Subject: Remote control soccer robot set

We sell toys online under our own brand and want a remote control soccer robot set: two players in two team colours, each with its own radio handset, so that two children from six up can play a match on a table or hard floor. The set also has two balls, two goals, six cones, two USB charging leads and four ball guards that beginners fit to the players. We expect to sell 100,000 sets a year.

Each player drives at 0.4 m/s or more, turns on the spot and kicks with either foot, one shot low and the other lifted. The ball should leave at 1 m/s or more. The arms are posed by hand and stay put, even with the ball on one hand. Both players must run together without mixing up their signals.

At rest and without guards, a player is at most 135 mm tall, 100 mm wide and 85 mm from front to back. The set weighs no more than 700 g and goes into our stock carton, 350 x 270 x 100 mm inside. The packed carton must survive a drop of 0.8 m. Most other returns are toys that died when a child held a wheel or a leg; ten seconds of that must do no harm.

The players use a 3.7 V rechargeable battery, which our spares service already handles. They run for 30 minutes and recharge within two hours. The handsets take two AAA cells behind a door that needs a tool and whose fasteners cannot get lost. EN 71 and EN IEC 62115 apply.

We need to buy the packed set at 13 dollars. The maker is an ordinary toy factory with assembly lines, printing, sewing, ultrasonic welding, blow and injection moulding and a toolroom. Its suppliers cover die castings, stampings, turned and headed parts, springs, rubber, circuit boards, motors, cells and cartons.

The designer's answer:

## What the match asks of a player

A player weighs about 132 g (estimate), or 1.3 N. If a plastic slider carried all of that at a friction of 0.3, the drag would be 0.39 N. The kick is the harder load, because a leg has to reach full speed within a fraction of a turn. The child's hand is the third load: it blocks wheels, holds legs and twists arms.

The price decides the layout throughout: few motors, one set of moulds for both teams, and gears that repeat.

## Legs that kick cannot also carry

| Choice | Option | Verdict |
|---|---|---|
| Driving | Wheels in the feet | A foot that carries weight cannot swing |
| | **Wheels under a tower behind two hanging legs** | Both legs stay free |
| Steering | One drive motor and a steered wheel | Also two actuators, and no turn on the spot |
| | **One motor for each wheel** | Turns on the spot |
| Kicking | One motor for each leg | A fourth motor and bridge to pay for |
| | **One reversible motor for both legs** | Direction picks the leg |

The hip axis is 55 mm above the floor, and the boot soles hang 2 mm clear of it. The wheel axle lies 13 mm behind the hips. A 16 mm wheel then clears the heel by 2 mm. A 24 mm wheel on the same axle would run into it.

## Getting two motors between the wheels

Two 15 mm motors with 4.3 mm shafts, end to end, need 38.6 mm. The tyres' inner faces are 33.4 mm apart. So the motors lie higher up, in the belly, and a gear train runs down each side pillar.

- **Ratio:** 30/9 x 30/10 x 20/10 = 20. At 12,000 rpm the wheel turns at 600 rpm, and 10 rev/s x 50.3 mm = 0.50 m/s.
- **Push:** 0.25 mN m x 20 x 0.9⁴ = 3.3 mN m, or 0.41 N at each tyre. Two wheels give 0.82 N against 0.39 N of drag. With the cell down to 3.3 V, the no-load speed of 17,450 rpm falls to 15,570; that drag takes off 2,600, which leaves 0.54 m/s.
- **Balance:** the tyres stand 0.6 mm below the line between two glide buttons, so the player always rests on both wheels and one glide.
- **Blocked wheel:** a resettable fuse in each wheel motor's supply holds 0.2 A and trips at the 0.5 A stall current.

## One motor, two legs

The kick motor drives one hip gear directly and the other through a reverser, at 30/9 x 30/10 x 40/10 = 40:1. If the legs were fixed to these gears, one would swing back into the tower whenever the other kicked. Each gear therefore turns a lever with a dog that can only push its leg forward. The other dog backs away. A child can also lift a leg without turning the gears.

A torsion spring returns each leg. It gives 6 mN m at rest, wound by 70 degrees, and 6 x 150/70 = 13 mN m at the 80 degree stop. The leg's weight adds at most 3 mN m. At stall the motor gives 1.35 x 40 x 0.9⁴ = 35 mN m through the reverser and, with one mesh fewer, 39 mN m directly. Its running torque is only 10 to 12 mN m, so the kick relies on the reserve, in a short timed pulse. A cam and one switch tell the controller where home is.

The right boot has an upright face up to nearly 18 mm, just above the ball's centre, for the low shot. The left has a scooped toe for the lifted one.

## Arms that give way

Stiff arms could snap in the post. Shoulders and elbows turn on 4 mm pegs, each with an O-ring of 1.5 mm cord in a 1.2 mm gap. A knock turns the arm. A 5 g ball 60 mm from the shoulder and the arm's own 4 g at 25 mm ask for about 4 mN m; I aim for 5.

## Pieces, materials and processes

At 200,000 players a year, moulds pay for nearly every shape. Both teams share them and differ only in colour.

| Pieces | Material | Process | What it asks of the shape |
|---|---|---|---|
| Shells, frames, covers, head, arms, legs, boots, handsets, keys, balls, guards, glides | ABS | Injection moulding | Mostly 1.2 mm walls, draft, ribs; a side core only for the leg's shaft hole |
| Gears, wheels, kick levers | Acetal | Injection moulding | Gates clear of the running faces |
| Tyres | TPE | Injection moulding | 10.7 mm bore stretched over an 11 mm rim |
| Cones, goal panels | PP | Injection moulding | Flat panels with clips in their own plane |
| Hip shaft | Steel C10C | Cold heading, nickel | A 3.4 mm collar between the hip gears |
| Return and cell springs | Spring steel | Coiling | |
| Cell contacts | Brass C260 | Stamping, nickel | Flat plates |
| Circuit boards | FR4 | Etching, reflow | Bare corner for the antenna |

One compound gear serves five places in each player, so a single mould makes a million a year.

## Bought parts, power and wires

All three motors have the same N20 can; the kick motor has a stronger winding. Other bought parts are gear pins, axles, screws, threaded inserts, O-rings, lamps, switches, connectors, charging leads, AAA cells and a 400 mAh lithium cell. At an estimated mean of 0.6 A the cell lasts 0.4/0.6 h = 40 minutes. The lead charges at 0.3 A, so 0.4/0.3 = 1.3 h plus the tapering end of the charge.

The cell sits in a welded case that latches on the player's back and is held there by an M2 screw. The screw goes in before the case is welded. Its 4 mm head lies in a tube beside the socket, and the 3.2 mm hole behind it lets in only the driver, so the screw cannot get lost. The same socket fits the player and the charging lead. Motor, switch and lamp wires end in plugs of 4, 5 and 3 ways, so they are easy to tell apart. No wire crosses a moving joint.

## Surviving the parcel

An assembled goal is about 251 x 149 x 86 mm, and two would cover most of the carton's floor. As loose panels, 2.5 mm thick, both goals lie in three layers, 7.5 mm high. A player on its back adds 75 mm. The guards pull out of their sockets and pack separately. Fitted, they open to 60 or 90 mm.

## Assembly and service

1. Close the two frames round motors and base; add pins, wheels, gears and covers.
2. Load the kick case from one side, screw on its lid, then push the levers onto their hubs and the legs onto the hip shaft.
3. Lay kick unit, head and arms in the chest and close the back shell.
4. Slide in the drive unit, plug in the wires and screw on the backpack.
5. Latch the battery and drive its screw.

Service runs backwards from the screws in the back. The handset door's screws have a 1.4 mm neck in a 1.7 mm hole, so their 2 mm thread keeps them in the door.

## Check against the brief

| Target | Verdict |
|---|---|
| 135 x 100 x 85 mm | Met: 119 x 89 x 75 mm |
| Set up to 700 g | To be tested; 595 g estimated |
| Carton | Met: highest stack 83 of 100 mm; players beside stacked handsets 2 x 89 + 135 = 313 of 350 mm, then guards, cones and balls 4 x 44 + 3 x 39 + 36 = 329 mm; both rows 119 + 101 = 220 of 270 mm, which leaves 50 mm for the charging leads |
| 0.4 m/s, turn on the spot | Met: 0.50 m/s at rated load; separate wheel drives |
| Ball at 1 m/s, low and lifted | To be tested; 1.4 m/s estimated |
| Arms hold the ball | To be tested |
| 30 minutes, recharge in 2 h | To be tested; 40 minutes estimated |
| 3.7 V battery | Voltage met by one lithium cell; you must still confirm that your spares service can handle this cased pack |
| Two players at once | To be tested; each handset must be paired with its player |
| Wheel or leg held for 10 s | To be tested; the kick motor has timed pulses but no fuse, so the shortest safe pause between kicks must be worked out |
| Carton drop, EN 71, EN IEC 62115 | To be tested |
| AAA door | Met: two captive screws |
| 100,000 sets a year | Mould cavities not costed |
| 13 dollars | Open: parts, labour and packing must be costed before release; served by the single kick motor, shared moulds and repeated gear |

Two open points, then the trade-offs I accept:

- With 0.7 mm under the gear covers and 2 mm under the boots, the player is for smooth floors. You asked for hard floors, so either the covers and the frames' pillars beside them must be raised to pass uneven joints, or you agree to this limit.
- The wheel trains have no slip clutch, so pushing the player hard by hand loads the teeth. That load has yet to be calculated; if the teeth can't bear it, each train needs a clutch.
- With all motors stalled on a full cell, the battery plug would carry 2 x 4.2/3.7 = 2.3 A plus the electronics, over its 2 A rating, until a fuse trips. The controller therefore cuts both wheel motors during a kick pulse, which halves the motor current to 1.1 A; the player coasts for that moment.
- Charging takes an adult with a screwdriver. With latches alone the battery would come out without a tool, and a child could get hold of a lithium pack. Its captive screw turns in a steel insert, pressed into the backpack from inside, since a thread cut in ABS would strip after some dozens of charges.
- The power switch cuts only the regulator. The motor bridges stay on the battery, but asleep they draw at most 3 x 0.12 = 0.36 µA (data sheet), about 3 mAh a year, so the battery can stay in for storage.

design.py (build123d, millimetres) builds the pieces and their assembly, and ends with product, the parts list, where each made piece names the folder of its shop programs. Its other words: rolls: how it runs on the floor; order: each copy with the way it comes from, and how far; show: about six seconds of the product at work; along: threaded on before the wire is fixed; beside: lies by the product; yearly: how many are made in a year; spec: the ratings, loads, sizes and flows of such a product. Part 1 of 4:

FILE: design.py
"""Radio-controlled soccer robot, twin set: two players, handsets, balls, goals and chargers, six cones and four ball guards.

A player is drawn facing -y, with its hip axis over the origin; +x is its left.
Outlines are lists of corners (u, v) or (u, v, radius): (y, z) across x, (x, z) across y, (x, y) across z.
"""
import math
from functools import cache
from itertools import product as every

from build123d import *


# ---- Mouldings and fastenings
WALL, DRAFT, RIB_DRAFT = 1.2, 1.0, 0.6
SCREW_D, PILOT_D, CLEAR_D, BOSS_D = 2, 1.6, 2.2, 4.2  # tapping screws
WELL_D, WELL_OUT = 4.8, 7  # the tube that a screw is sunk in
END_PLAY = 0.15

# ---- Gears: module 0.5, small wheels shifted out and large ones in
MODULE, PRESSURE, SHIFT, BACKLASH = 0.5, 20, 0.3, 0.1
MOTOR_TEETH, PINION_TEETH, REVERSER_TEETH, SPUR_TEETH, WHEEL_TEETH, HIP_TEETH = 9, 10, 16, 30, 20, 40
FACE, CLUSTER_L, WEB_RECESS = 2, 4.7, 0.7
GATE_R, HIP_GATE_R = 3.7, 2.2  # the gears are gated clear of the faces that they run on
PIN_D, PIN_GRIP, PIN_SEAT, PIN_BORE, PIN_BOSS = 1.5, 1.46, 1.6, 1.65, 3.5  # a pin's knurled end is pressed to the floor of its hole, and the cover seats the other
PIN_L, PIN_ROOM, PIN_LEAD = 10, 0.2, 0.4
SHAFT_D, SHAFT_SEAT, SHAFT_BORE, SHAFT_L, SHAFT_ROOM = 2, 2.1, 2.15, 56, 0.25  # wheel axle and hip shaft
SHAFT_POINT, SHAFT_COLLAR = 0.5, (3.4, 0.8)  # the hip shaft's collar lies between the hip gears
MOTOR_D, MOTOR_FLATS, MOTOR_L, MOTOR_SHAFT_D, MOTOR_SHAFT_L = 12, 10, 15, 1, 4.3  # N20 can
MOTOR_TAIL, MOTOR_TAG, MOTOR_TAG_L, MOTOR_PLAY, PINION_AT, PINION_L = 0.6, 4, 2, 0.2, 1.6, 2.6
WHEEL_MOTOR, KICK_MOTOR, MESH_YIELD = (12000, 0.00025, 0.0008), (14000, 0.0004, 0.00135), 0.9  # rpm and N m under load, N m at stall


def toward(centre, distance, angle):
    return centre[0] + distance * math.cos(math.radians(angle)), centre[1] + distance * math.sin(math.radians(angle))


def apart(teeth, mate):
    return MODULE * (teeth + mate) / 2


def rect(u0, u1, v0, v1, radius=0):
    return [(u0, v0, radius), (u1, v0, radius), (u1, v1, radius), (u0, v1, radius)]


def both(half):
    """A symmetric outline from its right half, listed upward; a corner on the centre line stands once."""
    return [*half, *((-c[0], *c[1:]) for c in reversed(half) if c[0])]


# ---- Wheel drive
WHEEL_D, RIM_D, TYRE_X, TYRE_W, HUB_X = 16, 11, 16.7, 4.5, 16.35
AXLE, RIM_RIBS = (13, WHEEL_D / 2), 8
IDLER_AT = toward(AXLE, apart(WHEEL_TEETH, SPUR_TEETH), 38)
SECOND_AT = toward(IDLER_AT, apart(SPUR_TEETH, PINION_TEETH), 70)
FIRST_AT = toward(SECOND_AT, apart(SPUR_TEETH, PINION_TEETH), 85)
DRIVE_MOTOR_AT = {side: toward(FIRST_AT, apart(SPUR_TEETH, MOTOR_TEETH), angle) for side, angle in ((1, 48), (-1, 124))}
PLATE_X, FRAME_X, PILLAR_X, FLANK_X, SOCKET_X = 15, 16.2, 27, 30, 35
FIRST_X, SECOND_X, IDLER_X, FIRST_PIN_X, DRIVE_PIN_X = 17.3, 20, 22.7, 13.5, 16
WHEEL_GEAR_X, WHEEL_COLLAR = IDLER_X - 0.2, 11.4
ARCH_R, ARCH_X, ARCH_RING, ARCH_LEAN, ARCH_SPAN = (8.65, 9.7), (21.4, 22.4), (6, 7.2), 21, 69  # the wall between tyre and gears
ARCH_PEG_D, ARCH_PEG_R, ARCH_PEG_ANGLE = 1.6, 10.1, 38
BELLY_FRONT, BELLY_Z, WAIST_Z, TOWER_BACK, SKID_Z = 10, 25, 62, 43, 0.7
PACK_Y, RAIL_Y, RAIL_Z, BREAST_Y = 24, (14, 40), (63.6, 65.2), 13.2
ROOF = rect(PACK_Y - 0.25, 46, WAIST_Z - 0.35, 70)  # the step between the rails, under the backpack
BELLY = [(BELLY_FRONT, BELLY_Z, 2), (TOWER_BACK, BELLY_Z, 2), (TOWER_BACK, WAIST_Z, 2.5), (RAIL_Y[1], WAIST_Z), (RAIL_Y[1], RAIL_Z[1]), (BREAST_Y, RAIL_Z[1]), (BREAST_Y, 41.6), (BELLY_FRONT, 41.6)]
PAUNCH, PAUNCH_X = [(7, BELLY_Z + 0.1, 2), (12, BELLY_Z + 0.1), (12, 41.6), (8.5, 41.6, 2), (2.5, 33, 4)], 10.3
PILLAR = [(13, 31), (13, 13), (8.5, 13, 4), (8.5, 3, 4), (15, SKID_Z, 3), (TOWER_BACK, SKID_Z, 3), (TOWER_BACK, 31)]
COVER = [(BREAST_Y, WAIST_Z, 3), (BREAST_Y, 49.5), (BELLY_FRONT, 46.5, 2), (BELLY_FRONT, 26, 3), (13, 22.5, 2), (13, 15.3), (5.7, 15.3, 7.2), (5.7, SKID_Z, 7.2), (TOWER_BACK, SKID_Z, 3), (TOWER_BACK, WAIST_Z, 3)]
FLANK, STRAKES_Y = [(14.5, 60, 3), (14.5, 34, 3), (41, 34, 3), (41, 60, 3)], (19.5, 26.5, 33.5)
SOCKET_Y, SOCKET_ROWS = (22, 42.2), [(PILLAR_X - 0.7, 22, 0), (SOCKET_X - 2, 15, 0.15), (SOCKET_X, 10.5, 0.3)]  # x, height and inset of the guard's socket
TONGUE_Y, TONGUE_Z, TONGUE_L, SOCKET_LIP_X = (25, 39), (3.2, 6.2), 30, 22.8  # the guard's tongue, and the inner end of its socket
TONGUE_LEAD = 0.7  # chamfer of the tongue's tip and of the socket's mouth
COVER_SCREWS, COVER_BOSS_X, COVER_COLLAR = [(19.5, 53), (33.5, 53), (37.5, 28)], 23, 4.5  # collars on two of them find their bosses before the pins meet their seats
FRAME_SCREWS = [(26.5, 56), (16.5, 31.5)]
BASE_Z, DECK_Z, NOSE_Z, NOSE_Y, NOSE_HALF = 2, 11.5, 16, -26, 9
TAIL = [(7.5, TOWER_BACK, 1.5), (5, 48.6, 3.5)]  # carries the tail glide
BASE = both([(3.5, NOSE_Y, 2), (NOSE_HALF, -22, 2.5), (NOSE_HALF, 9.3), (PLATE_X - END_PLAY, 9.3, 1.5), (PLATE_X - END_PLAY, TOWER_BACK, 2), *TAIL])
NOSE = both([(3.5, NOSE_Y, 2), (NOSE_HALF, -22, 2.5), (NOSE_HALF, -6, 2)])
KEEL = rect(-8, 8, -7, 31)
BASE_TAB_Y, NOSE_FLOOR = (22, 30), 8
GLIDE_D, GLIDE_PEG, GLIDE_SEAT, GLIDES = 8, 3, 2.6, [(-18, 1.2), (43, 0)]  # y and height above the floor, so that the tyres stand 0.6 proud
NOSE_RIB_ANGLES = (62, 118)

# ---- Kick unit
HIP, KICK_RANGE, KICK_SWING, KICK_IDLE = (0, 55), 80, 75, 4  # a dog turns idle so far before it meets its leg
CASE_HALF, CASE_SEAM, HIP_HUB_D, HIP_HUB_FLATS, HIP_GEAR_X = 11.5, 8, 6, 4.6, (2, 4.2)
KICK_LEAN, REVERSER_LAG = 91.5, 28.8  # so both hip gears mesh with their flats upright, and kick gear and reverser lie 6.75 apart
KICK_GEAR_AT = toward(HIP, apart(HIP_TEETH, PINION_TEETH), KICK_LEAN)
REVERSER_AT = toward(HIP, apart(HIP_TEETH, REVERSER_TEETH), KICK_LEAN - REVERSER_LAG)
KICK_FIRST_AT = toward(KICK_GEAR_AT, apart(SPUR_TEETH, PINION_TEETH), 48)
KICK_MOTOR_AT = toward(KICK_FIRST_AT, apart(SPUR_TEETH, MOTOR_TEETH), 138)
KICK_MOTOR_X, KICK_FIRST_X, KICK_GEAR_X, FORK_HALF, REVERSER_X = 5.2, 9.2, 6.7, 1.2, -4.6
KICK_PIN_X, KICK_PIN_L = 10, 14
REVERSER_PIN_X, REVERSER_PIN_L, REVERSER_PIN_HEAD = FORK_HALF + END_PLAY, 11, (2.8, 0.5)  # its head keeps the reverser off the left hip gear
KICK_CASE = [(13, 42, 2), (13, 66), (17, 70, 3), (17, 81, 4), (11.5, 88.6, 3), (-7, 88.6, 3), (-11.3, 83.5, 3), (-11.3, 65.5), (-13, 63.8), (-13, 42, 12.8)]
DRUM_STEP = 0.7  # the pelvis steps down on each side of its middle band
DRUM_END = [(CASE_SEAM + 0.3, DRUM_STEP), (CASE_HALF - 0.4, DRUM_STEP + 0.1), (CASE_HALF, DRUM_STEP + 0.4)]  # x and inset
CAM_R, CAM_WALL, CAM_RAMP = (6, 7), 1, 21  # home lies so many degrees up the cam's ramp
HOME_SIZE, HOME_R, HOME_ANGLE, HOME_TIP, HOME_TRAVEL = (3.5, 5, 4.5), 12, 125, 1.4, (-0.7, 0.8)  # the switch that rides on the cam
HOME_TAG, HOME_TAG_R, HOME_TAG_L = 1.25, 10.8, 2.2
CASE_SCREWS = [(-8.3, 74.7), (9, 85.6), (10, 45.1)]
LEVER_R, LEVER_X, DOG_R, DOG_D, DOG_L = 9, (12, 14), 6.3, 2.6, 1.9
SPRING_WIRE, SPRING_R, SPRING_TURNS, SPRING_PITCH, SPRING_ARMS, SPRING_FREE, SPRING_X = 0.5, 1.7, 12, 0.55, (12.3, 6.5), -70, 20.8  # 6 mN m at rest
SPRING_SEAT_Z = HIP[1] - SPRING_R - SPRING_WIRE / 2
ANCHOR_D, ANCHOR_X, ANCHOR_AT = 2.2, 27, (10.5, SPRING_SEAT_Z - 1.17)  # the peg under the spring's fixed arm
STOP_X, TOP_STOP = 23, [(7, 57.75), (13.8, 58.95), (13.8, 56.3), (7, 56.4)]  # meets the thigh's top wall at the end of the kick

# ---- Legs and boots
THIGH_X, THIGH_R, LEG_BACK, KNEE_Z, ANKLE_Z, ANKLE_X, SOLE_Z = (14.3, 26.5), 9, 6, 41.5, 19, 21.3, 2
SHIN_FRONT = [(14, ANKLE_Z, 0.5), (28.6, ANKLE_Z, 0.5), (30.6, KNEE_Z, 2.5), (10.8, KNEE_Z, 2.5)]
KNEE_BAND, KNEE_BAND_Y = rect(12.8, 27.6, KNEE_Z - 0.5, 44.4, 0.6), -10.4
HOOK_HALF, HOOK_Y, HOOK_Z, BARB = 4.5, (-8, -1), 12, 0.5  # the ankle's two snap hooks
TOE_Y = {1: (-24.2, -23.2), -1: (-22, -21.5)}  # at the sole and at the ankle
BOOT_SOLE = {side: [(11.5, y, 3), (32.6, y, 3), (32.6, 3.2, 2.5), (11.5, 3.2, 2.5)] for side, (y, _) in TOE_Y.items()}
BOOT_TOP = {side: [(12.2, y, 3), (30.6, y, 3), (30.6, 2.6, 2.5), (12.2, 2.6, 2.5)] for side, (_, y) in TOE_Y.items()}
BOOT_SIDE = {1: [(-28, 0), (-28, 4.6), (-15, 8.5, 8), (-12.3, ANKLE_Z, 1.5), (8, ANKLE_Z), (8, 0)],  # scooped toe: lofts the ball
             -1: [(-28, 0), (-28, 14), (-19.5, ANKLE_Z, 4), (8, ANKLE_Z), (8, 0)]}  # upright face, higher than the ball's centre: ground shot

# ---- Torso
SEAM_Y, TORSO_HALF, CHEST_Z, CHEST_Y, COLLAR_Z = 3, 22.5, 64.5, -15, 93.2
CHEST_R, CHEST_CREASE = 100, 6  # the breastplate's two arcs have their centres so far past the middle
# y, half width below and above, shoulder height and radius, the collar's outer and inner x, and its floor
CHEST_ROWS = [(SEAM_Y, TORSO_HALF, TORSO_HALF, 97, 4, 15, 11.5, COLLAR_Z), (-2, 22.4, 22.4, 96.2, 4, 15, 11.6, 93.1), (-6, 20.5, 21.3, 94.6, 4, 15, 11.7, 92.9),
              (-9, 17.5, 19.6, 92.9, 3.8, 15, 11.8, 92.7), (-13, 14.5, 16.4, 88.2, 2.5, 12.5, 9, 88.1), (-15.3, 13.6, 15, 85.4, 2, 11.5, 8, 85.3)]
CHEST_ROOM_Y = [SEAM_Y + 1, -1.8, -5.5, -8.3, -12.2, -14.5]
BULGE, BULGE_Y = both([(26, 66.4), (25.2, 82, 9)]), -9.5
SKIRT_Y, SKIRT_TOP, SKIRT_HEM = (-12.5, 9.8), 67.8, 47
SKIRT = both([(32, SKIRT_HEM - 2), (29.2, SKIRT_TOP, 3)])
SKIRT_SIDE = [(-13, 70), (-13, 55, 3), (-7, SKIRT_HEM + 0.3, 3), (SEAM_Y, SKIRT_HEM), (12, SKIRT_HEM + 2), (12, 70)]
HUMP_Y, HUMP_Z = 18.5, 107.5
HUMP = both([(24.6, WAIST_Z + 0.1), (24.6, 93, 4), (21.5, HUMP_Z, 7), (0, HUMP_Z + 1.5, 40)])
HUMP_POCKET, HUMP_POCKET_Y, BULGE_DIMPLE = rect(7.5, 12, 99, 113, 1), 20.5, (20.5, 73)
TORSO_SCREW_X, TORSO_SCREW_Z, EAR_T, EAR_HALF, EAR_TIP = 16.5, (70, 80), 1.5, 2.8, 19.1
FRAME_EAR_T, FRAME_EAR_X, FRAME_EAR_Z = 1.2, 12.2, (64.8, 66.2)
TUBE_Y = (SEAM_Y + FRAME_EAR_T, SEAM_Y)  # where the backpack's lower and upper screw tubes end
COLLAR_SCREW, COLLAR_SPIGOT = (14.3, 91.1), 1.5  # two screws close the back shell on neck and shoulders
SLOT_LEAD = 0.8
BAY_Y, PACK_BACK, BATTERY_HALF, BATTERY_Z, BATTERY_T = 34.2, 44, 12.2, (69.4, 110), 11
CHEEK_Z, LATCH_Z, LATCH_W, LATCH_X = ((WAIST_Z, 76), (96, 113)), 88, 6, (13.2, 14.4)
GUIDE_X, GUIDE_H, CHEEK_FLARE = 15.2, 3, (3.5, 3)  # the battery's ears run under the upper cheeks before its socket meets the header
CELL_SIZE, CELL_Z = (20, 8, 32), 92.5  # 802030 pouch with its protection board
LOCK_AT, LOCK_L, LOCK_HEAD, LOCK_WELL, LOCK_KEYHOLE = (8.5, 73), 6, (4, 1.6), 6.4, 3.2  # the battery's M2 screw: its head is trapped in the case, and a driver reaches it through the smaller hole
INSERT_D, INSERT_L = 3.2, 3  # its thread, pressed in from inside the backpack
BOARD_T, BOARD_Y, BOARD_Z, BOARD_SCREWS = 1, 28.2, 84, [(-9, 73.3), (9, 79), (-9, 100.5)]
BOARD = both([(12.4, 63.6, 1), (12.4, 84.6, 1), (19.5, 84.6, 1), (19.5, 104, 3)])  # its wing holds the antenna clear of the cell
SWITCH_SIZE, SWITCH_LEVER, SWITCH_THROW, SWITCH_PITCH, SWITCH_AT = (8.6, 3.7, 3.6), (1.5, 5), 2, 2.5, (0, 66.8)  # SS12D00
LEVER_SOCKET, KNOB_W, KNOB_FLANGE, KNOB_Y, KNOB_PLAY = 1.8, 4.2, (21, 6), 44.8, 0.1  # the knob that brings the power switch out under the battery

# ---- Keyed JST connectors: pitch, length beyond the outer pins, width, height of the header, and height when mated
PH, ZH = (2, 3.9, 4.5, 6, 8), (1.5, 3, 3.5, 4.5, 5.6)
PLUG_PIN, PLUG_DRILL, PLUG_TAIL, PLUG_FLOOR, PLUG_SHROUD, PLUG_FLANGE, PLUG_KEY = 0.5, 0.75, 3.4, 1.15, 0.45, 0.7, 1.2
BATTERY_PLUG = (PH, 2, (0, 73))  # series, ways and place (x, z) on the board
HARNESS = {"Drive": (ZH, 4, (0, 81)), "Kick": (ZH, 5, (-13.5, 87.5)), "Eye": (ZH, 3, (13.5, 87.5))}

# ---- Head: height, half width, y of the face and of the back
HEAD_ROWS = [(96, 7.8, -6.4, 9.8), (97.2, 9.4, -8, 11.2), (101, 11.8, -10.3, 13.8), (109.4, 12.5, -10.3, 15), (109.8, 12.9, -11.4, 15.2), (112.5, 12.8, -11.6, 15.3), (115.8, 11.8, -11, 14.6), (120, 9, -8.6, 12)]
HEAD_TOP, CROWN_D, EAR_Z, EAR_D, EAR_X = 119, 29.6, 102.5, 11, 14.8
NECK_HALF, STEM_HALF, FLANGE_HALF, WIRE_WAY = 7.2, 4.5, 6.5, 5.6
EAR_SLOT, CROWN_SCOOP, NECK_RIB_X = (0.6, 2.8), (6.2, -0.5, 118.15), 1.6
MOUTH = both([(2.4, 97), (3.8, 101), (1.4, 104)])
EYE_X, EYE_Z, EYE_D, MASK_BACK, HEAD_SCREW_Z = 5.1, 105.9, 3, -5.6, 112
MASK = both([(0, 104.3), (5, 102.6, 2.5), (8.8, 104.4, 1.5), (9.7, 108.9, 0.5), (4, 108.6, 3), (0, 107.4)])

# ---- Arms
SHOULDER, ELBOW, SHOULDER_R, SHOULDER_X, ELBOW_R = (SEAM_Y, 88.5), (SEAM_Y, 76.4), 7.5, 22.7, 4.5
ELBOW_X, LUG_R, FOREARM_X = (33.2, 38.3), 5.2, 36  # the elbow is a half lap
PEG_D, PEG_BORE, PEG_PLAY, PEG_SCREW_HEAD = 4, 4.2, 0.2, 6.5  # each screw seats on its peg's end and only keeps the arm on
RING_CORD, GLAND_D, GLAND_L = 1.5, 6.4, 1.8  # an O-ring is squeezed by a fifth between peg and gland, and holds the pose
PEG_L = GLAND_L + WALL + PEG_PLAY
PEG_END_X, ELBOW_PEG_X = TORSO_HALF - PEG_L, ELBOW_X[1] - PEG_L
ARM_POSE = {"Red": {1: 5, -1: -9}, "Blue": {1: 14, -1: -16}}  # degrees back from hanging
ELBOW_BEND = 90
FOREARM = [(-1.5, 80.9, 4.4), (-1.5, 70.5, 6), (-3, 65, 10), (-3.2, 52.5, 3), (8.4, 51, 3), (9.2, 62, 10), (7.5, 80.9, 1)]
FOREARM_OUT = [(84, 42.4), (70, 42.9), (55, 44.5), (48, 43.2)]  # height and x of the outer face
FINGERS = [(-2, 56), (-2.5, 44.5, 2.5), (6.5, 43, 2.5), (7, 56)]  # raised, they carry a ball by its open hexagon
PAD_DIMPLE, ELBOW_BUTTON = ((35.1, SEAM_Y, 92.5), (6, 0, 5)), (4.4, 43.5)
THUMB_AT, PALM_AT, PALM_D = (-5.8, 55.5), (2.7, 58), 6

# ---- Handset, drawn lying along x with its shoulder keys toward +y
LOBE, LOBE_R, HAND_SEAM, HAND_TOP, HAND_WALL, HAND_LEAN = (34, -1), 33.5, 17, 27, 1.5, 14
HANDSET = both([(0, -22.1, 43), (*toward(LOBE, LOBE_R / math.cos(math.radians(57.5)), -57.5), LOBE_R - 0.1), (*toward(LOBE, LOBE_R / math.cos(math.radians(54)), 54), LOBE_R - 0.1), (0, 23.2, 66)])
HOOD = [(15.5, 30.3, 0.6), (22, 18.5, 1), (35, 22.5, 15), (49, 17.5), (50.5, 26.5), (35, 33.3, 30)]
PAD_X, PAD_R, PAD_GAP, KEY_TOP, KEY_PLAY, KEY_TRAVEL = 36.5, 9.3, 2.8, 29.5, 0.2, 0.25
PAD_KEYS = [(-PAD_X, 0), (-PAD_X, 180), (PAD_X, 90), (PAD_X, 270)]  # centre of the pad and turn of the half key
PAD_STEM, SMALL_KEY_R, SMALL_KEY_ANGLES = 5, 27, (168, 143)
SMALL_KEY = [(-4.5, -2.7, 0.8), (4.5, -4.5, 0.8), (4.5, 4.5, 0.8), (-4.5, 2.7, 0.8)]
SIDE_KEY_X, SIDE_KEY_SIZE, SIDE_KEY_Y = 37, (15, 5.6), (27.1, 33.2)
SIDE_KEY_Z = HAND_SEAM + KEY_PLAY + SIDE_KEY_SIZE[1] / 2
LAMP_AT, SLIDER_AT, SLIDER_KNOB = (-6, -4), (-1.5, -16), (5, 4.6)
HAND_PANEL, HAND_STEP = [(-24, 18), (-4, 11.5, 25), (5, 13, 5), (14, 30), (-24, 30)], 0.2
CHEVRON, KEY_STOP_HALF = both([(0, 5.6), (1.2, 4), (2.2, 4), (0, 7)]), 7.8
KEY_OVERTRAVEL = 0.35  # a shoulder key's stops lie so far past the end of its switch's stroke
HAND_BOARD_Z, HAND_BOARD_T = 17, 1.2
HAND_BOARD = both([(54, -20.5, 2), (54, 15, 2), (44, 25.4, 1), (23, 25.4, 1), (19, 22, 1)])
HAND_SCREWS = [(side * x, y) for side in (1, -1) for x, y in ((50, -13), (50, 12))]
TACT_SIZE, TACT_H, SIDE_TACT, SIDE_TACT_H = 6, 4.3, (4.6, 3.5, 3.4), 4.4
AAA_D, AAA_L, AAA_Y, AAA_Z = 10.3, 44.3, 5.5, 7.3  # IEC R03
AAA_BAY, AAA_SADDLE_X, DOOR, DOOR_SCREW_X, DOOR_SEAT = (25, 11.3, 12.8), 14, (34, 12.8), 30, 3.4
DOOR_SCREW_L, NECK_D, NECK_L, NECK_HOLE = 12, 1.4, 6.7, 1.7  # captive: the thread cuts through the door once, then backs out into the boss's mouth
CONTACT_T, CONTACT_W, CONTACT_X, CONTACT_TAIL, CONTACT_FOOT = 0.3, 5.5, 24.7, 1.4, 4.3
CONTACT_FACE = CONTACT_X - CONTACT_T / 2
COIL_WIRE, COIL_D, COIL_TURNS, COIL_FREE, COIL_L = 0.4, 4, 6, 8.2, 2 * CONTACT_FACE - AAA_L  # 2.3 N on the shortest cell's 4.3 mm minus pole

# ---- Ball, cone and guard
BALL_R, BALL_WALL, BALL_OPENINGS = 17.7, 1.6, (0, 20)  # open facets: a pentagon and a hexagon
CONE_FOOT, CONE_FOOT_T, CONE_RING, CONE_D, CONE_TIP, CONE_H = 39, 2.5, 30, 24.5, 9, 43
GUARD_Z, GUARD_SHIFT = 2, 15
CATCH_X, CATCH_L, CATCH_W, CATCH_T, CATCH_H = 21.5, 11.3, 5, 1.3, 0.9  # two sprung catches in the tongue, one shift apart
GUARD_ROWS = [(43, 35.2, 41.5, 17), (18, 35.2, 46, 14), (-8, 39, 49, 8.5), (-30, 39.5, 46.5, 5.5), (-44, 32, 43, 5.5), (-58, 30, 35.5, 4.6)]  # y, inner and outer x, height

# ---- Goal: four honeycomb panels that clip together; a panel's size is counted in half cells and in rows
NET_PITCH, NET_BAR, NET_T, GOAL_BAND, GOAL_T = 13, 1.6, 1.5, 7, 2.5
NET_ROW = NET_PITCH * math.sqrt(3) / 2
GOAL_BACK, GOAL_ROOF, GOAL_SIDE = (35, 12), (35, 6), (11, 12)
TAB_HALF, TAB_PRONG, TAB_ROOT, TAB_NOSE, BACK_TABS, ROOF_TABS = 4, 1.2, 5.4, 2, (-55, 0, 55), (-22, 22)

# ---- Charger: a USB A plug, its housing, and a lead that ends in a JST PH header
CHARGER_SIZE, USB_SIZE, CHARGER_LEAD_D = (37, 20, 9), (12, 12, 4.5), 2.2
CHARGER_LEAD = [(58, 0), (58, 17), (-14, 17), (-14, 31), (36, 31)]  # corners of the lead as it lies

# ---- Where everything stands on the table: x, y and heading
PLAYER_AT = {"Red": (0, 0, 0), "Blue": (110.3, -5, -3)}
HANDSET_AT = {"Red": (-8.5, -151, 24.5), "Blue": (114.5, -165, 25)}
BALL_AT, BALL_TOP = {"Red": (-4.7, -66.5, 60), "Blue": (97, -74, 46)}, {"Red": 5, "Blue": 26}  # and the facet that lies uppermost
CONES_AT = [(199, -50, 5), (238, -65, 20), (286, -75, 10), (178, -101, 0), (221, -114, 12), (272, -123, 15)]
GUARDS_AT = {"Red": {1: (257, 85, 0), -1: (263, 85, 0)}, "Blue": {1: (357, 85, 0), -1: (363, 85, 0)}}
GOALS_AT, CHARGERS_AT = [(310, 182, 0), (310, 280, 0)], [(232, -18, 0), (340, -18, 0)]


# ---- Features. Each gives a solid along the axis "x", "y" or "z".

def spot(axis, level, u, v):
    return Vector(*{"x": (level, u, v), "y": (u, level, v), "z": (u, v, level)}[axis])


def flipped(corners):
    return [(-c[0], *c[1:]) for c in corners]


def sketch(axis, level, corners, inset=0):
    """Start, middle, end and centre of each corner of an outline that is moved inward by inset."""
    flat = [Vector(c[0], c[1]) for c in corners]
    way = math.copysign(1, sum(a.cross(b).Z for a, b in zip(flat, flat[1:] + flat[:1])))
    arcs = []
    for k, (point, corner) in enumerate(zip(flat, corners)):
        a, b = (point - flat[k - 1]).normalized(), (flat[(k + 1) % len(flat)] - point).normalized()
        left = [Vector(-t.Y, t.X) for t in (a, b)]
        point += (left[0] + left[1]) * (way * inset / (1 + a.dot(b)))
        turn = math.atan2(a.cross(b).Z, a.dot(b))
        hand = math.copysign(1, turn)
        radius = max(corner[2] - inset * way * hand, 0.2) if len(corner) > 2 and corner[2] else 0
        reach = radius * math.tan(abs(turn) / 2)
        centre = point - a * reach + left[0] * (radius * hand)
        middle = centre + (point - centre).normalized() * radius if radius else point
        arcs.append([spot(axis, level, p.X, p.Y) for p in (point - a * reach, middle, point + b * reach, centre)])
    return arcs


def skin(a, b):
    """The ruled face between two lines or arcs: a plane or a cone where it can be one."""
    if a.geom_type == GeomType.LINE:
        if abs((a % 0).cross(b @ 0 - a @ 0).normalized().dot(b @ 1 - a @ 0)) < 1e-7:
            return Face(Wire.make_polygon([a @ 0, a @ 1, b @ 1, b @ 0]))
    elif (a.arc_center - b.arc_center).cross(a.normal()).length < 1e-7 and (a % 0 - b % 0).length + (a % 1 - b % 1).length < 1e-7:
        return Face.revolve(Edge.make_line(a @ 0, b @ 0), math.degrees(a.length / a.radius), Axis(a.arc_center, (a @ 0 - a.arc_center).cross(a % 0)))
    return Face.make_surface_from_curves(a, b)


def lofted(axis, *sections):
    """A ruled loft through sections (level, outline) or (level, outline, inset)."""
    rings = []
    for section in sections:
        arcs, edges = sketch(axis, *section), []
        for (start, middle, end, _), following in zip(arcs, arcs[1:] + arcs[:1]):
            if (end - start).length > 1e-6:
                edges.append(Edge.make_three_point_arc(start, middle, end))
            edges.append(Edge.make_line(end, following[0]))
        rings.append(edges)
    sides = [skin(a, b) for low, high in zip(rings, rings[1:]) for a, b in zip(low, high)]
    return Solid(Shell([Face(Wire(rings[0])), *sides, Face(Wire(rings[-1]))])).fix()


def lean(depth, draft=DRAFT):
    return abs(depth) * math.tan(math.radians(draft))


def extruded(axis, corners, start, end, draft=DRAFT, inset=0, bevel=0):
    """An outline drawn from start to end, narrowing by the draft, with a bevel round its far end."""
    far = inset + lean(end - start, draft)
    steps = [(end - math.copysign(bevel, end - start), far), (end, far + bevel)] if bevel else [(end, far)]
    return lofted(axis, (start, corners, inset), *((level, corners, by) for level, by in steps))


def block(x0, x1, y0, y1, z0, z1):
    return extruded("z", rect(x0, x1, y0, y1), z0, z1, 0)


def revolved(axis, at, profile):
    """A solid of revolution through (diameter, level) points; a third number rounds that corner."""
    corners = [*([(0, profile[0][1])] if profile[0][0] else []), *((p[0] / 2, *p[1:]) for p in profile), *([(0, profile[-1][1])] if profile[-1][0] else [])]
    arcs = [[spot(axis, p.Y, at[0] + p.X, at[1]) for p in arc] for arc in sketch("z", 0, corners)]
    edges = [Edge.make_three_point_arc(*arc[:3]) for arc in arcs if (arc[2] - arc[0]).length > 1e-6]
    edges += [Edge.make_line(a[2], b[0]) for a, b in zip(arcs, arcs[1:] + arcs[:1])]
    return Solid.revolve(Face(Wire(edges)), 360, Axis(spot(axis, 0, *at), spot(axis, 1, 0, 0)))


def post(axis, at, d, tip, root, draft=RIB_DRAFT, chamfer=0):
    """A boss or a core pin that is d across at its tip and widens toward its root."""
    nose = [(d - 2 * chamfer, tip), (d, tip + math.copysign(chamfer, root - tip))] if chamfer else [(d, tip)]
    return revolved(axis, at, [*nose, (d + 2 * lean(root - tip, draft), root)])


def hole(axis, at, d, mouth, floor, lead=0.25):
    """A straight pin hole with a lead-in at its mouth."""
    return revolved(axis, at, [(d + 2 * lead, mouth), (d, mouth + math.copysign(lead, floor - mouth)), (d, floor)])


def pilot(axis, at, mouth, floor, d=PILOT_D - 0.1):
    """A drafted blind hole for a tapping screw or a pin, d across at its floor."""
    wide = d + 2 * lean(floor - mouth, RIB_DRAFT)
    return revolved(axis, at, [(wide + 0.4, mouth), (wide, mouth + math.copysign(0.2, floor - mouth)), (d, floor)])


def dimple(at, normal, d=2.2, depth=0.28):
    """A shallow dish in the face that has this normal there."""
    return revolved("z", (0, 0), [(d / 2, -depth), (d, 0), (d * 1.5, depth)]).moved(Location(Plane(at, z_dir=normal)))


def cut(*tools):
    add(list(tools), mode=Mode.SUBTRACT)


def trim(tool):
    add(tool, mode=Mode.INTERSECT)


def handed(shape, side):
    return shape if side > 0 else shape.mirror(Plane.YZ)


def teeth(count, start, end):
    """An involute spur gear about z with a tooth on +x."""
    shift, angle = SHIFT if count < SPUR_TEETH else -SHIFT, math.radians(PRESSURE)
    pitch = MODULE * count / 2
    base, root, tip = pitch * math.cos(angle), pitch - MODULE * (1.25 - shift), pitch + MODULE * (1 + shift)
    involute = lambda a: math.tan(a) - a
    half = lambda r: (MODULE * (math.pi / 2 + 2 * shift * math.tan(angle)) - BACKLASH / 2) / (2 * pitch) + involute(angle) - involute(math.acos(min(base / r, 1)))
    edges = []
    for k in range(count):
        on = lambda r, way, tooth=k: Vector(*toward((0, 0), r, 360 * tooth / count + way * math.degrees(half(r))), start)
        flank = (root, (max(base, root) + tip) / 2, tip)
        edges += [Edge.make_three_point_arc(*(on(r, -1) for r in flank)), Edge.make_line(on(tip, -1), on(tip, 1)),
                  Edge.make_three_point_arc(*(on(r, 1) for r in reversed(flank))), Edge.make_line(on(root, 1), on(root, -1, k + 1))]
    return Solid.extrude(Face(Wire(edges)), (0, 0, end - start))


def two_flats(axis, at, d, flats, start, end, upright=True, draft=0):
    """A round section with two flats: a motor can or a keyed hub."""
    w, h = (flats / 2, d) if upright else (d, flats / 2)
    return post(axis, at, d, start, end, draft) & extruded(axis, rect(at[0] - w, at[0] + w, at[1] - h, at[1] + h), start, end, -draft)


def poles(series, ways, middle=0):
    return [middle + series[0] * (k - (ways - 1) / 2) for k in range(ways)]


def header_outline(series, ways, at=(0, 0), grow=0):
    x, y = poles(series, ways)[-1] + series[1] / 2 + grow, series[2] / 2 + grow
    return rect(at[0] - x, at[0] + x, at[1] - y, at[1] + y)


def plug_outline(series, ways):
    """A plug's nose with its key."""
    x, y, _ = header_outline(series, ways, grow=-PLUG_SHROUD - 0.05)[2]
    return both([(x, -y), (x, y), (PLUG_KEY / 2, y), (PLUG_KEY / 2, series[2] / 2)])


# ---- Torso

def chest_section(row, bottom=CHEST_Z - 3):
    _, low, high, top, radius, outer, inner, floor = row
    return both([(low, bottom), (high, top, radius), (outer, top + 0.1, 2), (inner, floor, 2)])


def breastplate(inset):
    left, right = (post("z", (way * CHEST_CREASE, CHEST_Y + math.sqrt(CHEST_R ** 2 - CHEST_CREASE ** 2)), 2 * (CHEST_R - inset), 50, 110, 0) for way in (-1, 1))
    return left & right


def ear_slot():
    """The fork of an ear that the lower torso screw passes."""
    z = TORSO_SCREW_Z[0]
    return extruded("x", rect(0, 6, z - CLEAR_D / 2, z + CLEAR_D / 2), TORSO_SCREW_X - CLEAR_D / 2, EAR_TIP, -DRAFT)


def neck_and_shoulder_seats(way):
    """Half seats in the torso's seam for the neck's stem and the shoulder pegs."""
    depth = STEM_HALF + 0.1
    stem = extruded("y", rect(-depth - 0.1, depth + 0.1, 90, 100), SEAM_Y - way, SEAM_Y + way * depth)
    seat = revolved("x", SHOULDER, [(PEG_BORE, 18), (PEG_BORE, TORSO_HALF - GLAND_L), (GLAND_D, TORSO_HALF - GLAND_L), (GLAND_D, 25)])
    gland = lambda half: rect(TORSO_HALF - GLAND_L, 25, SHOULDER[1] - half, SHOULDER[1] + half)
    lead_in = lofted("y", (SEAM_Y, gland(PEG_D / 2 + RING_CORD + 0.1)), (SEAM_Y + way * 1.5, gland(GLAND_D / 2 - 0.4)))  # takes the ring in unsqueezed
    return [stem, *(handed(tool, side) for tool in (seat, lead_in) for side in (1, -1))]


SHOULDER_PAD = rect(PEG_END_X + PEG_PLAY, TORSO_HALF - 0.5, SHOULDER[1] - 4.7, SHOULDER[1] + 4.7)  # thickens the wall round the gland


def make_chest():
    ends = SHAFT_L / 2 + SHAFT_ROOM
    skirt_room = both([(29.7, SKIRT_HEM - 4), (27.4, CHEST_Z + 0.15, 1.5)])
    with BuildPart() as chest:
        body = lofted("y", *((row[0], chest_section(row)) for row in CHEST_ROWS)) & breastplate(0)
        add(body)
        add(extruded("y", BULGE, SEAM_Y, BULGE_Y, 4, bevel=2.5))
        add(extruded("y", SKIRT, SEAM_Y, SKIRT_Y[0], RIB_DRAFT, bevel=0.6).fuse(extruded("y", SKIRT, SEAM_Y, SKIRT_Y[1])) & extruded("x", SKIRT_SIDE, -40, 40, 0))
        cut(*(extruded("y", skirt_room, 0, end, -RIB_DRAFT) for end in (CHEST_Y - 1, SKIRT_Y[1] + 1)))
        cut(lofted("y", *((y, chest_section(row, 55), WALL) for y, row in zip(CHEST_ROOM_Y, CHEST_ROWS))) & breastplate(WALL))
        cut(extruded("y", BULGE, SEAM_Y, BULGE_Y + WALL, 4, WALL, 2))
        cut(extruded("y", rect(-TORSO_HALF - 0.15, TORSO_HALF + 0.15, 60, 70), SEAM_Y, SKIRT_Y[1] + 1, -DRAFT))  # room for the back shell
        inside = (lofted("y", *((row[0] + 0.3, chest_section(row), WALL / 2) for row in CHEST_ROWS)) & breastplate(WALL / 2)).fuse(extruded("y", BULGE, SEAM_Y, BULGE_Y + WALL / 2, 4, WALL / 2, 2.3))
        for side in (1, -1):
            for z, end in zip(TORSO_SCREW_Z, (SEAM_Y - EAR_T, SEAM_Y)):
                at = (side * TORSO_SCREW_X, z)
                add(post("y", at, BOSS_D, end, CHEST_Y, DRAFT) & inside)
                cut(pilot("y", at, end, end - 7.5))
            at = (side * COLLAR_SCREW[0], COLLAR_SCREW[1])
            web = extruded("y", rect(COLLAR_SCREW[0] - 3.6, COLLAR_SCREW[0], COLLAR_SCREW[1], COLLAR_SCREW[1] + 4), SEAM_Y, -9, -RIB_DRAFT)
            add([post("y", at, BOSS_D, SEAM_Y + COLLAR_SPIGOT, SEAM_Y, chamfer=0.3), post("y", at, BOSS_D + 0.04, SEAM_Y, CHEST_Y) & inside, handed(web, side) & inside])
            cut(pilot("y", at, SEAM_Y + COLLAR_SPIGOT, SEAM_Y - 4.5), dimple((side * BULGE_DIMPLE[0], BULGE_Y, BULGE_DIMPLE[1]), (0, -1, 0)))
            add(handed(extruded("y", SHOULDER_PAD, SEAM_Y, -9, -RIB_DRAFT), side) & inside.fuse(block(-TORSO_HALF + 0.6, TORSO_HALF - 0.6, 0, SEAM_Y, 83, 93.4)))
            seat = extruded("y", rect(THIGH_X[1] + 0.1, ends + 1, HIP[1] - 2.4, HIP[1] + 2.4), SEAM_Y, -SEAM_Y, RIB_DRAFT)  # guides the hip shaft and keeps the leg on
            add(handed(seat - extruded("y", rect(THIGH_X[1] - 1, ends, HIP[1] - 1.15, HIP[1] + 1.15), SEAM_Y, -SHAFT_BORE / 2, RIB_DRAFT), side))
        cut(*neck_and_shoulder_seats(-1))
    return chest.part


def make_back_shell():
    waist = chest_section(CHEST_ROWS[0], WAIST_Z + 0.4)
    buttress = lambda top, out: [(13.5, 90), (out, 90), (out - 1.5, top, 3), (14.5, top + 0.5, 1.5)]
    with BuildPart() as shell:
        add(extruded("y", waist, SEAM_Y, HUMP_Y + 2, -RIB_DRAFT))
        add(extruded("y", HUMP, PACK_Y, HUMP_Y, bevel=1.2))
        add([handed(lofted("y", (SEAM_Y + 3, buttress(96, 21.3)), (HUMP_Y + 0.5, buttress(104.5, 21.6))), side) for side in (1, -1)])
        cut(extruded("y", waist, SEAM_Y - 1, PACK_Y + 1, -RIB_DRAFT, WALL))
        cut(extruded("y", HUMP, PACK_Y + 1, HUMP_Y + WALL, inset=WALL - 0.05, bevel=0.7))
        cut(*(handed(lofted("y", (SEAM_Y + 3.6, buttress(95.6, 21.3), WALL), (HUMP_Y + 2, buttress(104.8, 21.6), WALL)), side) for side in (1, -1)))
        cut(extruded("y", rect(-FRAME_X - 0.1, FRAME_X + 0.1, 55, 66), PACK_Y + 1, SEAM_Y - 1, -RIB_DRAFT))  # slot for the drive unit
        cut(lofted("y", (PACK_Y, rect(-FRAME_X - SLOT_LEAD, FRAME_X + SLOT_LEAD, 55, 66)), (PACK_Y - 2, rect(-FRAME_X, FRAME_X, 55, 66))))  # and its lead-in
        cut(extruded("y", rect(-30, 30, 55, CHEST_Z + 0.2), SEAM_Y - 1, BELLY_FRONT))  # room for the thighs
        for side in (1, -1):
            add(handed(extruded("y", HUMP_POCKET, HUMP_Y + WALL / 2, HUMP_POCKET_Y + WALL, inset=-WALL), side) & extruded("y", HUMP, PACK_Y, HUMP_Y, inset=WALL / 2, bevel=1))
            cut(handed(extruded("y", HUMP_POCKET, HUMP_Y - 1, HUMP_POCKET_Y, 3), side))
            at, seat = (side * COLLAR_SCREW[0], COLLAR_SCREW[1]), SEAM_Y + COLLAR_SPIGOT
            add(post("y", at, BOSS_D + 2.1, seat + WALL, SEAM_Y) & extruded("y", waist, SEAM_Y, HUMP_Y, 0, WALL / 2))
            cut(hole("y", at, BOSS_D + 0.15, SEAM_Y, seat, 0.2), hole("y", at, CLEAR_D, seat + WALL, seat))
        add([handed(extruded("y", SHOULDER_PAD, SEAM_Y, SEAM_Y + 5, RIB_DRAFT), side) for side in (1, -1)])
        cut(*neck_and_shoulder_seats(1))
    return shell.part


def make_backpack():
    floor, bay = BAY_Y - WALL, BATTERY_HALF + 0.2

    def recesses(start, inset=0):
        """The battery bay, and the finger notches, whose tops flare to catch the battery's ears."""
        notch = lambda y, drop, rise: (y, rect(-30, 30, CHEEK_Z[0][1] - drop, CHEEK_Z[1][0] + rise), inset)
        return [extruded("y", rect(-bay, bay, 55, 120), start, PACK_BACK + 1, -3, inset),
                lofted("y", notch(start, 0, 0), notch(PACK_BACK - CHEEK_FLARE[0], 0.3, 0.15), notch(PACK_BACK + 1, 0.55, CHEEK_FLARE[1]))]

    with BuildPart() as pack:
        add(extruded("y", HUMP, PACK_Y, PACK_BACK, bevel=3))
        cut(*recesses(BAY_Y))
        room = extruded("y", HUMP, PACK_Y - 1, PACK_BACK - WALL, inset=WALL, bevel=2.4)
        cut(*room.cut(*recesses(floor, -WALL)).solids())
        inside = extruded("y", HUMP, PACK_Y, PACK_BACK - WALL / 2, inset=WALL / 2, bevel=2.7).cut(*recesses(BAY_Y - WALL / 2, -WALL / 2))
        for side, (z, end) in every((1, -1), zip(TORSO_SCREW_Z, TUBE_Y)):
            at = (side * TORSO_SCREW_X, z)
            tube = post("y", at, WELL_OUT - 0.4, end, PACK_BACK)
            add([tube & inside, tube & block(-30, 30, 0, PACK_Y, 60, 90)])
            cut(post("y", at, WELL_D - 0.3, end + WALL, PACK_BACK + 1), hole("y", at, CLEAR_D, end + WALL, end))
        for side, z in every((1, -1), (85.5, 91)):  # ribs that locate the back shell
            rib = rect(21.6, 24, z - 0.5, z + 0.5)
            add(handed(extruded("y", rib, floor + 0.2, PACK_Y, RIB_DRAFT, -0.1), side))
            add(handed(extruded("y", rect(21.7, 23.3, z - 0.5, z + 0.5), PACK_Y, PACK_Y - 2, 0), side))
        for at in BOARD_SCREWS:
            add(post("y", at, BOSS_D, BOARD_Y, floor + 0.2))
            cut(pilot("y", at, BOARD_Y, floor + 0.2))
        add(post("y", LOCK_AT, INSERT_D + 2 * WALL, floor - INSERT_L, floor + 0.2))  # holds the battery screw's insert
        cut(hole("y", LOCK_AT, INSERT_D - 0.04, floor - INSERT_L, floor), hole("y", LOCK_AT, CLEAR_D, BAY_Y, floor))
        for side in (1, -1):
            add(handed(extruded("y", rect(7, bay + 0.7, BATTERY_Z[0] - 0.15 - WALL, BATTERY_Z[0] - 0.15), BAY_Y - 0.1, PACK_BACK - 3, RIB_DRAFT), side))  # ledge under the battery
            slot = rect(PLATE_X - 0.25, FRAME_X + 0.25, WAIST_Z - 1, WAIST_Z + 2.2)  # for the frame's rail
            cut(handed(lofted("y", (PACK_Y, slot, -SLOT_LEAD), (PACK_Y + 2, slot), (RAIL_Y[1] + 0.3, slot, 0.13)), side))
        travel, high = (KNOB_W + SWITCH_THROW) / 2 + 0.25, KNOB_W / 2 + 0.25
        series, ways, at = BATTERY_PLUG
        knob, header = rect(SWITCH_AT[0] - travel, SWITCH_AT[0] + travel, SWITCH_AT[1] - high, SWITCH_AT[1] + high), header_outline(series, ways, at, 0.25)
        latch = rect(LATCH_X[0] - BARB - 0.4, LATCH_X[1] + 0.15, LATCH_Z - LATCH_W / 2 - 0.3, LATCH_Z + LATCH_W / 2 + 0.3)
        cut(*(extruded("y", window, floor - 0.1, BAY_Y + 0.1, 0) for window in (knob, header, latch, flipped(latch))))
    return pack.part


def make_power_knob():
    """z is the height over the board; its long flange straddles the switch, and runs between the board and the bay's floor."""
    square = lambda size: rect(-size / 2, size / 2, -size / 2, size / 2, size / 10)
    foot, root, tip = SWITCH_SIZE[2] + KNOB_PLAY, BAY_Y - WALL - KNOB_PLAY - BOARD_Y, KNOB_Y - BOARD_Y
    (x, y), channel = (size / 2 for size in KNOB_FLANGE), SWITCH_SIZE[1] / 2 + 0.15
    with BuildPart() as knob:
        add([extruded("z", rect(-x, x, -y, y), KNOB_PLAY, root, RIB_DRAFT), extruded("z", square(KNOB_W), root, tip, RIB_DRAFT, bevel=0.5)])
        cut(extruded("z", rect(-x - 1, x + 1, -channel, channel), KNOB_PLAY, foot, RIB_DRAFT))
        cut(extruded("z", rect(-LEVER_SOCKET / 2, LEVER_SOCKET / 2, -LEVER_SOCKET / 2, LEVER_SOCKET / 2), foot, tip - WALL, RIB_DRAFT))
    return knob.part


# ---- Battery pack

BATTERY = rect(-BATTERY_HALF, BATTERY_HALF, *BATTERY_Z, 2)
BATTERY_Y = (BAY_Y + 0.1, BAY_Y + 0.1 + BATTERY_T)


def make_battery_case():
    """Closed all round; its two latches stand outside the wall."""
    (rim, back), (inner, outer), catch = (BATTERY_Y[0] + WALL, BATTERY_Y[1]), LATCH_X, BAY_Y - WALL - 0.05
    root, tip, barb = back - 0.9, catch - 2, outer + BARB + 0.15
    hook = [(BATTERY_HALF - 0.7, root - WALL), (inner - 0.05, root - WALL), (inner + 0.1, tip), (outer - 0.3, tip), (barb, catch - 0.3), (barb, catch), (outer + 0.05, catch), (outer - 0.1, root, 1), (BATTERY_HALF - 0.7, root)]
    width = rect(9, 17, LATCH_Z - LATCH_W / 2, LATCH_Z + LATCH_W / 2)
    series, ways, (_, z) = BATTERY_PLUG
    half = header_outline(series, ways)[1][0]
    with BuildPart() as case:
        add(extruded("y", BATTERY, rim, back, bevel=1))
        cut(extruded("y", BATTERY, rim, back - WALL, inset=WALL, bevel=0.3))
        for side in (1, -1):
            add(handed(extruded("z", hook, LATCH_Z - LATCH_W, LATCH_Z + LATCH_W, 0) & lofted("y", (tip, width, 0.08), (rim, width), (back, width, 0.17)), side))
            add(handed(extruded("y", rect(half - 1, half, BATTERY_Z[0] + 0.7, z + 2), BOARD_Y + series[4] + 0.05, back - WALL, -RIB_DRAFT), side))  # backs the socket
        add(post("y", LOCK_AT, LOCK_WELL, rim + 0.05, back - 1))  # walls the battery screw off from the cell
        cut(post("y", LOCK_AT, LOCK_HEAD[0] + 0.2, back - WALL, rim), hole("y", LOCK_AT, LOCK_KEYHOLE, back, back - WALL))
    return case.part


def make_battery_lid():
    front, rim, under = BATTERY_Y[0], BATTERY_Y[0] + WALL, CHEEK_Z[1][0] - 0.15
    series, ways, (_, level) = BATTERY_PLUG
    with BuildPart() as lid:
        add([extruded("y", BATTERY, rim, front), extruded("y", rect(-GUIDE_X, GUIDE_X, under - GUIDE_H, under, 0.6), rim, front)])
        for z, end in ((BATTERY_Z[0] + 7, BATTERY_Z[0] + 16), (BATTERY_Z[1] - 12, BATTERY_Z[1] - 3)):  # tongues that locate the weld
            add([handed(extruded("y", rect(CELL_SIZE[0] / 2 - 0.07, BATTERY_HALF - WALL - 0.1, z, end), rim, rim + 1, 0), side) for side in (1, -1)])
        foot = CELL_Z - CELL_SIZE[2] / 2
        add(extruded("y", rect(-6, 6, foot - WALL, foot), rim, rim + 1.5, RIB_DRAFT))  # keeps the cell off the socket
        cut(extruded("y", [(x, level - v) for x, v in plug_outline(series, ways)], front, rim, inset=-0.05, draft=-DRAFT), hole("y", LOCK_AT, CLEAR_D + 0.3, rim, front, 0.1))
    return lid.part


# ---- Head

def head_plan(half, front, back):
    depth = SEAM_Y - front
    return both([(0, front, half * 0.3), (half * 0.5, front + depth * 0.07, half * 0.4), (half * 0.9, front + depth * 0.3, half * 0.3), (half, SEAM_Y), (half * 0.88, back - (back - SEAM_Y) * 0.3, half * 0.4), (half * 0.4, back, half * 0.4)])


def head_form(inset):
    """The helmet, less inset all round; crown and chin fall away from the seam."""
    rows = [row for k, row in enumerate(HEAD_ROWS) if not inset or k != 4]
    form = lofted("z", *((z + inset * 0.5 * (z < 99), head_plan(half - inset, front + inset, back - inset)) for z, half, front, back in rows))
    crown = revolved("z", (0, SEAM_Y), [(CROWN_D - 2 * inset, 90), (CROWN_D - 2 * inset, 115 - 0.8 * inset, 5 - inset), (14, HEAD_TOP - 0.3 - inset, 18), (1, HEAD_TOP - inset)])
    chin = HEAD_ROWS[0][0] + 0.2 + inset
    return form & crown & extruded("x", [(SEAM_Y - 20, chin + 0.5), (SEAM_Y, chin), (SEAM_Y + 20, chin + 0.5), (SEAM_Y + 20, 125), (SEAM_Y - 20, 125)], -20, 20, 0)


def head_half(way):
    """The face (-1) or the skull (1) with its ears and its half of the neck."""
    square = lambda half, z0, z1, depth: extruded("y", rect(-half, half, z0, z1), SEAM_Y, SEAM_Y + way * depth, RIB_DRAFT)
    under = COLLAR_Z - WALL - 0.1
    collar = both([(2, SEAM_Y - NECK_HALF - 0.5, 0.5), (NECK_HALF - 1, SEAM_Y - NECK_HALF + 2, 2), (NECK_HALF, SEAM_Y), (NECK_HALF - 1, SEAM_Y + NECK_HALF - 2, 2), (2, SEAM_Y + NECK_HALF, 0.5)])
    with BuildPart(mode=Mode.PRIVATE) as half:
        add(head_form(0))
        add([revolved("x", (SEAM_Y, EAR_Z), [(EAR_D, side * 8), (EAR_D, side * (EAR_X - 1.8)), (EAR_D - 3, side * (EAR_X - 0.4)), (1, side * EAR_X)]) for side in (1, -1)])
        slot = rect(SEAM_Y - EAR_SLOT[0], SEAM_Y + EAR_SLOT[0], EAR_Z - EAR_SLOT[1], EAR_Z + EAR_SLOT[1], 0.5)
        cut(*(extruded("x", slot, side * (EAR_X - 0.3), side * (EAR_X + 0.2), -20) for side in (1, -1)))
        trim(block(-20, 20, SEAM_Y, SEAM_Y + way * 20, 80, 130))
        add(square(10, COLLAR_Z + 0.1, 97, 10) & extruded("z", collar, 90, 99, 0))
        add([square(STEM_HALF, under - 0.5, COLLAR_Z + 1, STEM_HALF), square(FLANGE_HALF, under - WALL - 0.1, under - 0.05, FLANGE_HALF - 1)])
        cut(head_form(WALL), post("z", (0, SEAM_Y), WIRE_WAY, 90, 100, 0))
        cut(revolved("z", (0, SEAM_Y), [(WIRE_WAY - 0.4, COLLAR_Z + 1), (2 * NECK_HALF - 4, COLLAR_Z + 2), (2 * NECK_HALF - 4, 100)]))
        cut(*(revolved("x", (SEAM_Y, EAR_Z + 0.3), [(EAR_D - 3.6, side * 7), (EAR_D - 3.6, side * (EAR_X - 2.6)), (1, side * (EAR_X - 1.5))]) for side in (1, -1)))
    return half.part

def make_face():
    with BuildPart() as face:
        add(head_half(-1))
        add((extruded("y", MOUTH, -4, -12, RIB_DRAFT) & head_form(0).moved(Pos(0, -0.4, 0))) - head_form(WALL / 2))
        for side in (1, -1):
            add(extruded("y", rect(side * NECK_RIB_X - 0.5, side * NECK_RIB_X + 0.5, COLLAR_Z + 0.3, 97), SEAM_Y - NECK_HALF + 0.5, SEAM_Y - NECK_HALF - 1))
            x, y, z = CROWN_SCOOP
            cut(post("y", (side * x, z + 1.5), 3, y, -12, 2))
        add(extruded("y", rect(-0.7, 0.7, 102, HEAD_SCREW_Z), -12, MASK_BACK - WALL, RIB_DRAFT) & head_form(WALL / 2))  # rib that the mask rests on
        add(post("y", (0, HEAD_SCREW_Z), BOSS_D - 0.2, SEAM_Y, -12) & head_form(WALL / 2))
        cut(extruded("y", MASK, -1, -13, RIB_DRAFT, -0.15), pilot("y", (0, HEAD_SCREW_Z), SEAM_Y, SEAM_Y - 8))
        cut(extruded("y", [(-2.2, 116, 0.3), (2.2, 116, 0.3), (3.4, 121), (-3.4, 121)], -12, SEAM_Y + 1, 3) - head_form(0).moved(Pos(0, 0.1, -0.2)))  # crest panel
    return face.part


def make_skull():
    with BuildPart() as skull:
        add(head_half(1))
        for side in (1, -1):  # tongues that locate the face
            add(handed(extruded("y", rect(8.6, 10.4, 113.4, 114.5), SEAM_Y, SEAM_Y - 1.5, 3) & head_form(WALL + 0.05), side))
            add(handed(extruded("y", rect(8.6, 12, 113.4, 114.5), SEAM_Y, 16, -RIB_DRAFT) & head_form(WALL / 2), side))
        add(post("y", (0, HEAD_SCREW_Z), WELL_OUT - 0.3, SEAM_Y, 16) & head_form(WALL / 2))
        cut(post("y", (0, HEAD_SCREW_Z), WELL_D - 0.3, SEAM_Y + WALL, 17), hole("y", (0, HEAD_SCREW_Z), CLEAR_D, SEAM_Y + WALL, SEAM_Y))
        add(post("y", (0, EYE_Z), 2.4, MASK_BACK + 0.15, 16) & head_form(WALL / 2))  # keeps the mask in
    return skull.part


def make_mask():
    with BuildPart() as mask:
        add(extruded("y", MASK, MASK_BACK, -12, RIB_DRAFT) & head_form(0).moved(Pos(0, 0.15, 0)))
        add(extruded("y", rect(-2.5, 2.5, 102.5, 109.2, 0.5), MASK_BACK, MASK_BACK - WALL))
        cut(*(hole("y", (side * EYE_X, EYE_Z), EYE_D + 0.12, MASK_BACK, -12, 0.15) for side in (1, -1)))
    return mask.part


# ---- Arms, drawn hanging

def upper_arm(side):
    y, z = SHOULDER
    ring = lambda half, low, high, radius: rect(y - half, y + half, low, high, radius)
    low = z - SHOULDER_R + 0.2
    pad = [(SHOULDER_X, ring(SHOULDER_R, low, z + SHOULDER_R, 5)), (30, ring(7.3, low + 0.1, 95.6, 5)), (34, ring(6.9, low + 0.2, 93.8, 4.5)), (37.5, ring(6, low + 0.3, 89.6, 3.2))]
    sleeve = [(33, ring(5.3, low + 0.6, 92, 3.3)), (39, ring(5.1, low + 0.7, 88.4, 3.3)), (42, ring(4.2, low + 0.9, 86.4, 2)), (43, ring(3, low + 1.5, 85.2, 1.1))]
    with BuildPart(mode=Mode.PRIVATE) as arm:
        add([lofted("x", *pad), lofted("x", *sleeve)])
        add([extruded("x", rect(y - ELBOW_R, y + ELBOW_R, ELBOW[1], low + 1.6), *ELBOW_X), post("x", ELBOW, 2 * LUG_R, ELBOW_X[1], ELBOW_X[0])])
        keel = rect(y - ELBOW_R, y + ELBOW_R, low - 0.15, low + 1.6)  # runs into the elbow
        add(extruded("x", keel, ELBOW_X[0], SHOULDER_X, RIB_DRAFT))
        hollow = [*pad, (41.6, ring(3.6, low + 0.9, 86, 1.8))]
        room = lambda inset: lofted("x", *((x - shift * inset, outline, inset) for (x, outline), shift in zip(hollow, (0.1, 0.1, 0.4, 0.8, 0.8))))
        cut(room(WALL + 0.1), dimple(*PAD_DIMPLE))
        add(post("x", SHOULDER, PEG_D - 0.04, PEG_END_X, TORSO_HALF, chamfer=0.2))
        add(post("x", SHOULDER, PEG_D + 1.5, TORSO_HALF, 42) & room(WALL / 2).fuse(block(22, 24, -1, 7, 85, 92)))  # its end keeps the ring in the gland
        add(extruded("x", rect(y - 0.5, y + 0.5, low, z), SHOULDER_X + 0.3, 42, -RIB_DRAFT) & room(WALL / 2))  # rib
        add(block(ELBOW_X[1], ELBOW_X[1] + 3, y - ELBOW_R + 0.3, y + ELBOW_R - 0.3, ELBOW[1] + ELBOW_R + 0.05, low + 1.5))  # stops the forearm, straight and bent
        cut(pilot("x", SHOULDER, PEG_END_X, PEG_END_X + 12), hole("x", ELBOW, PEG_BORE, ELBOW_X[1], ELBOW_X[0]))
        cut(hole("x", ELBOW, GLAND_D, ELBOW_X[1], ELBOW_X[1] - GLAND_L), post("x", ELBOW, PEG_SCREW_HEAD + 0.4, ELBOW_PEG_X + PEG_PLAY, ELBOW_X[0]))  # the ring and the screw's head are sunk
    return handed(arm.part, side)
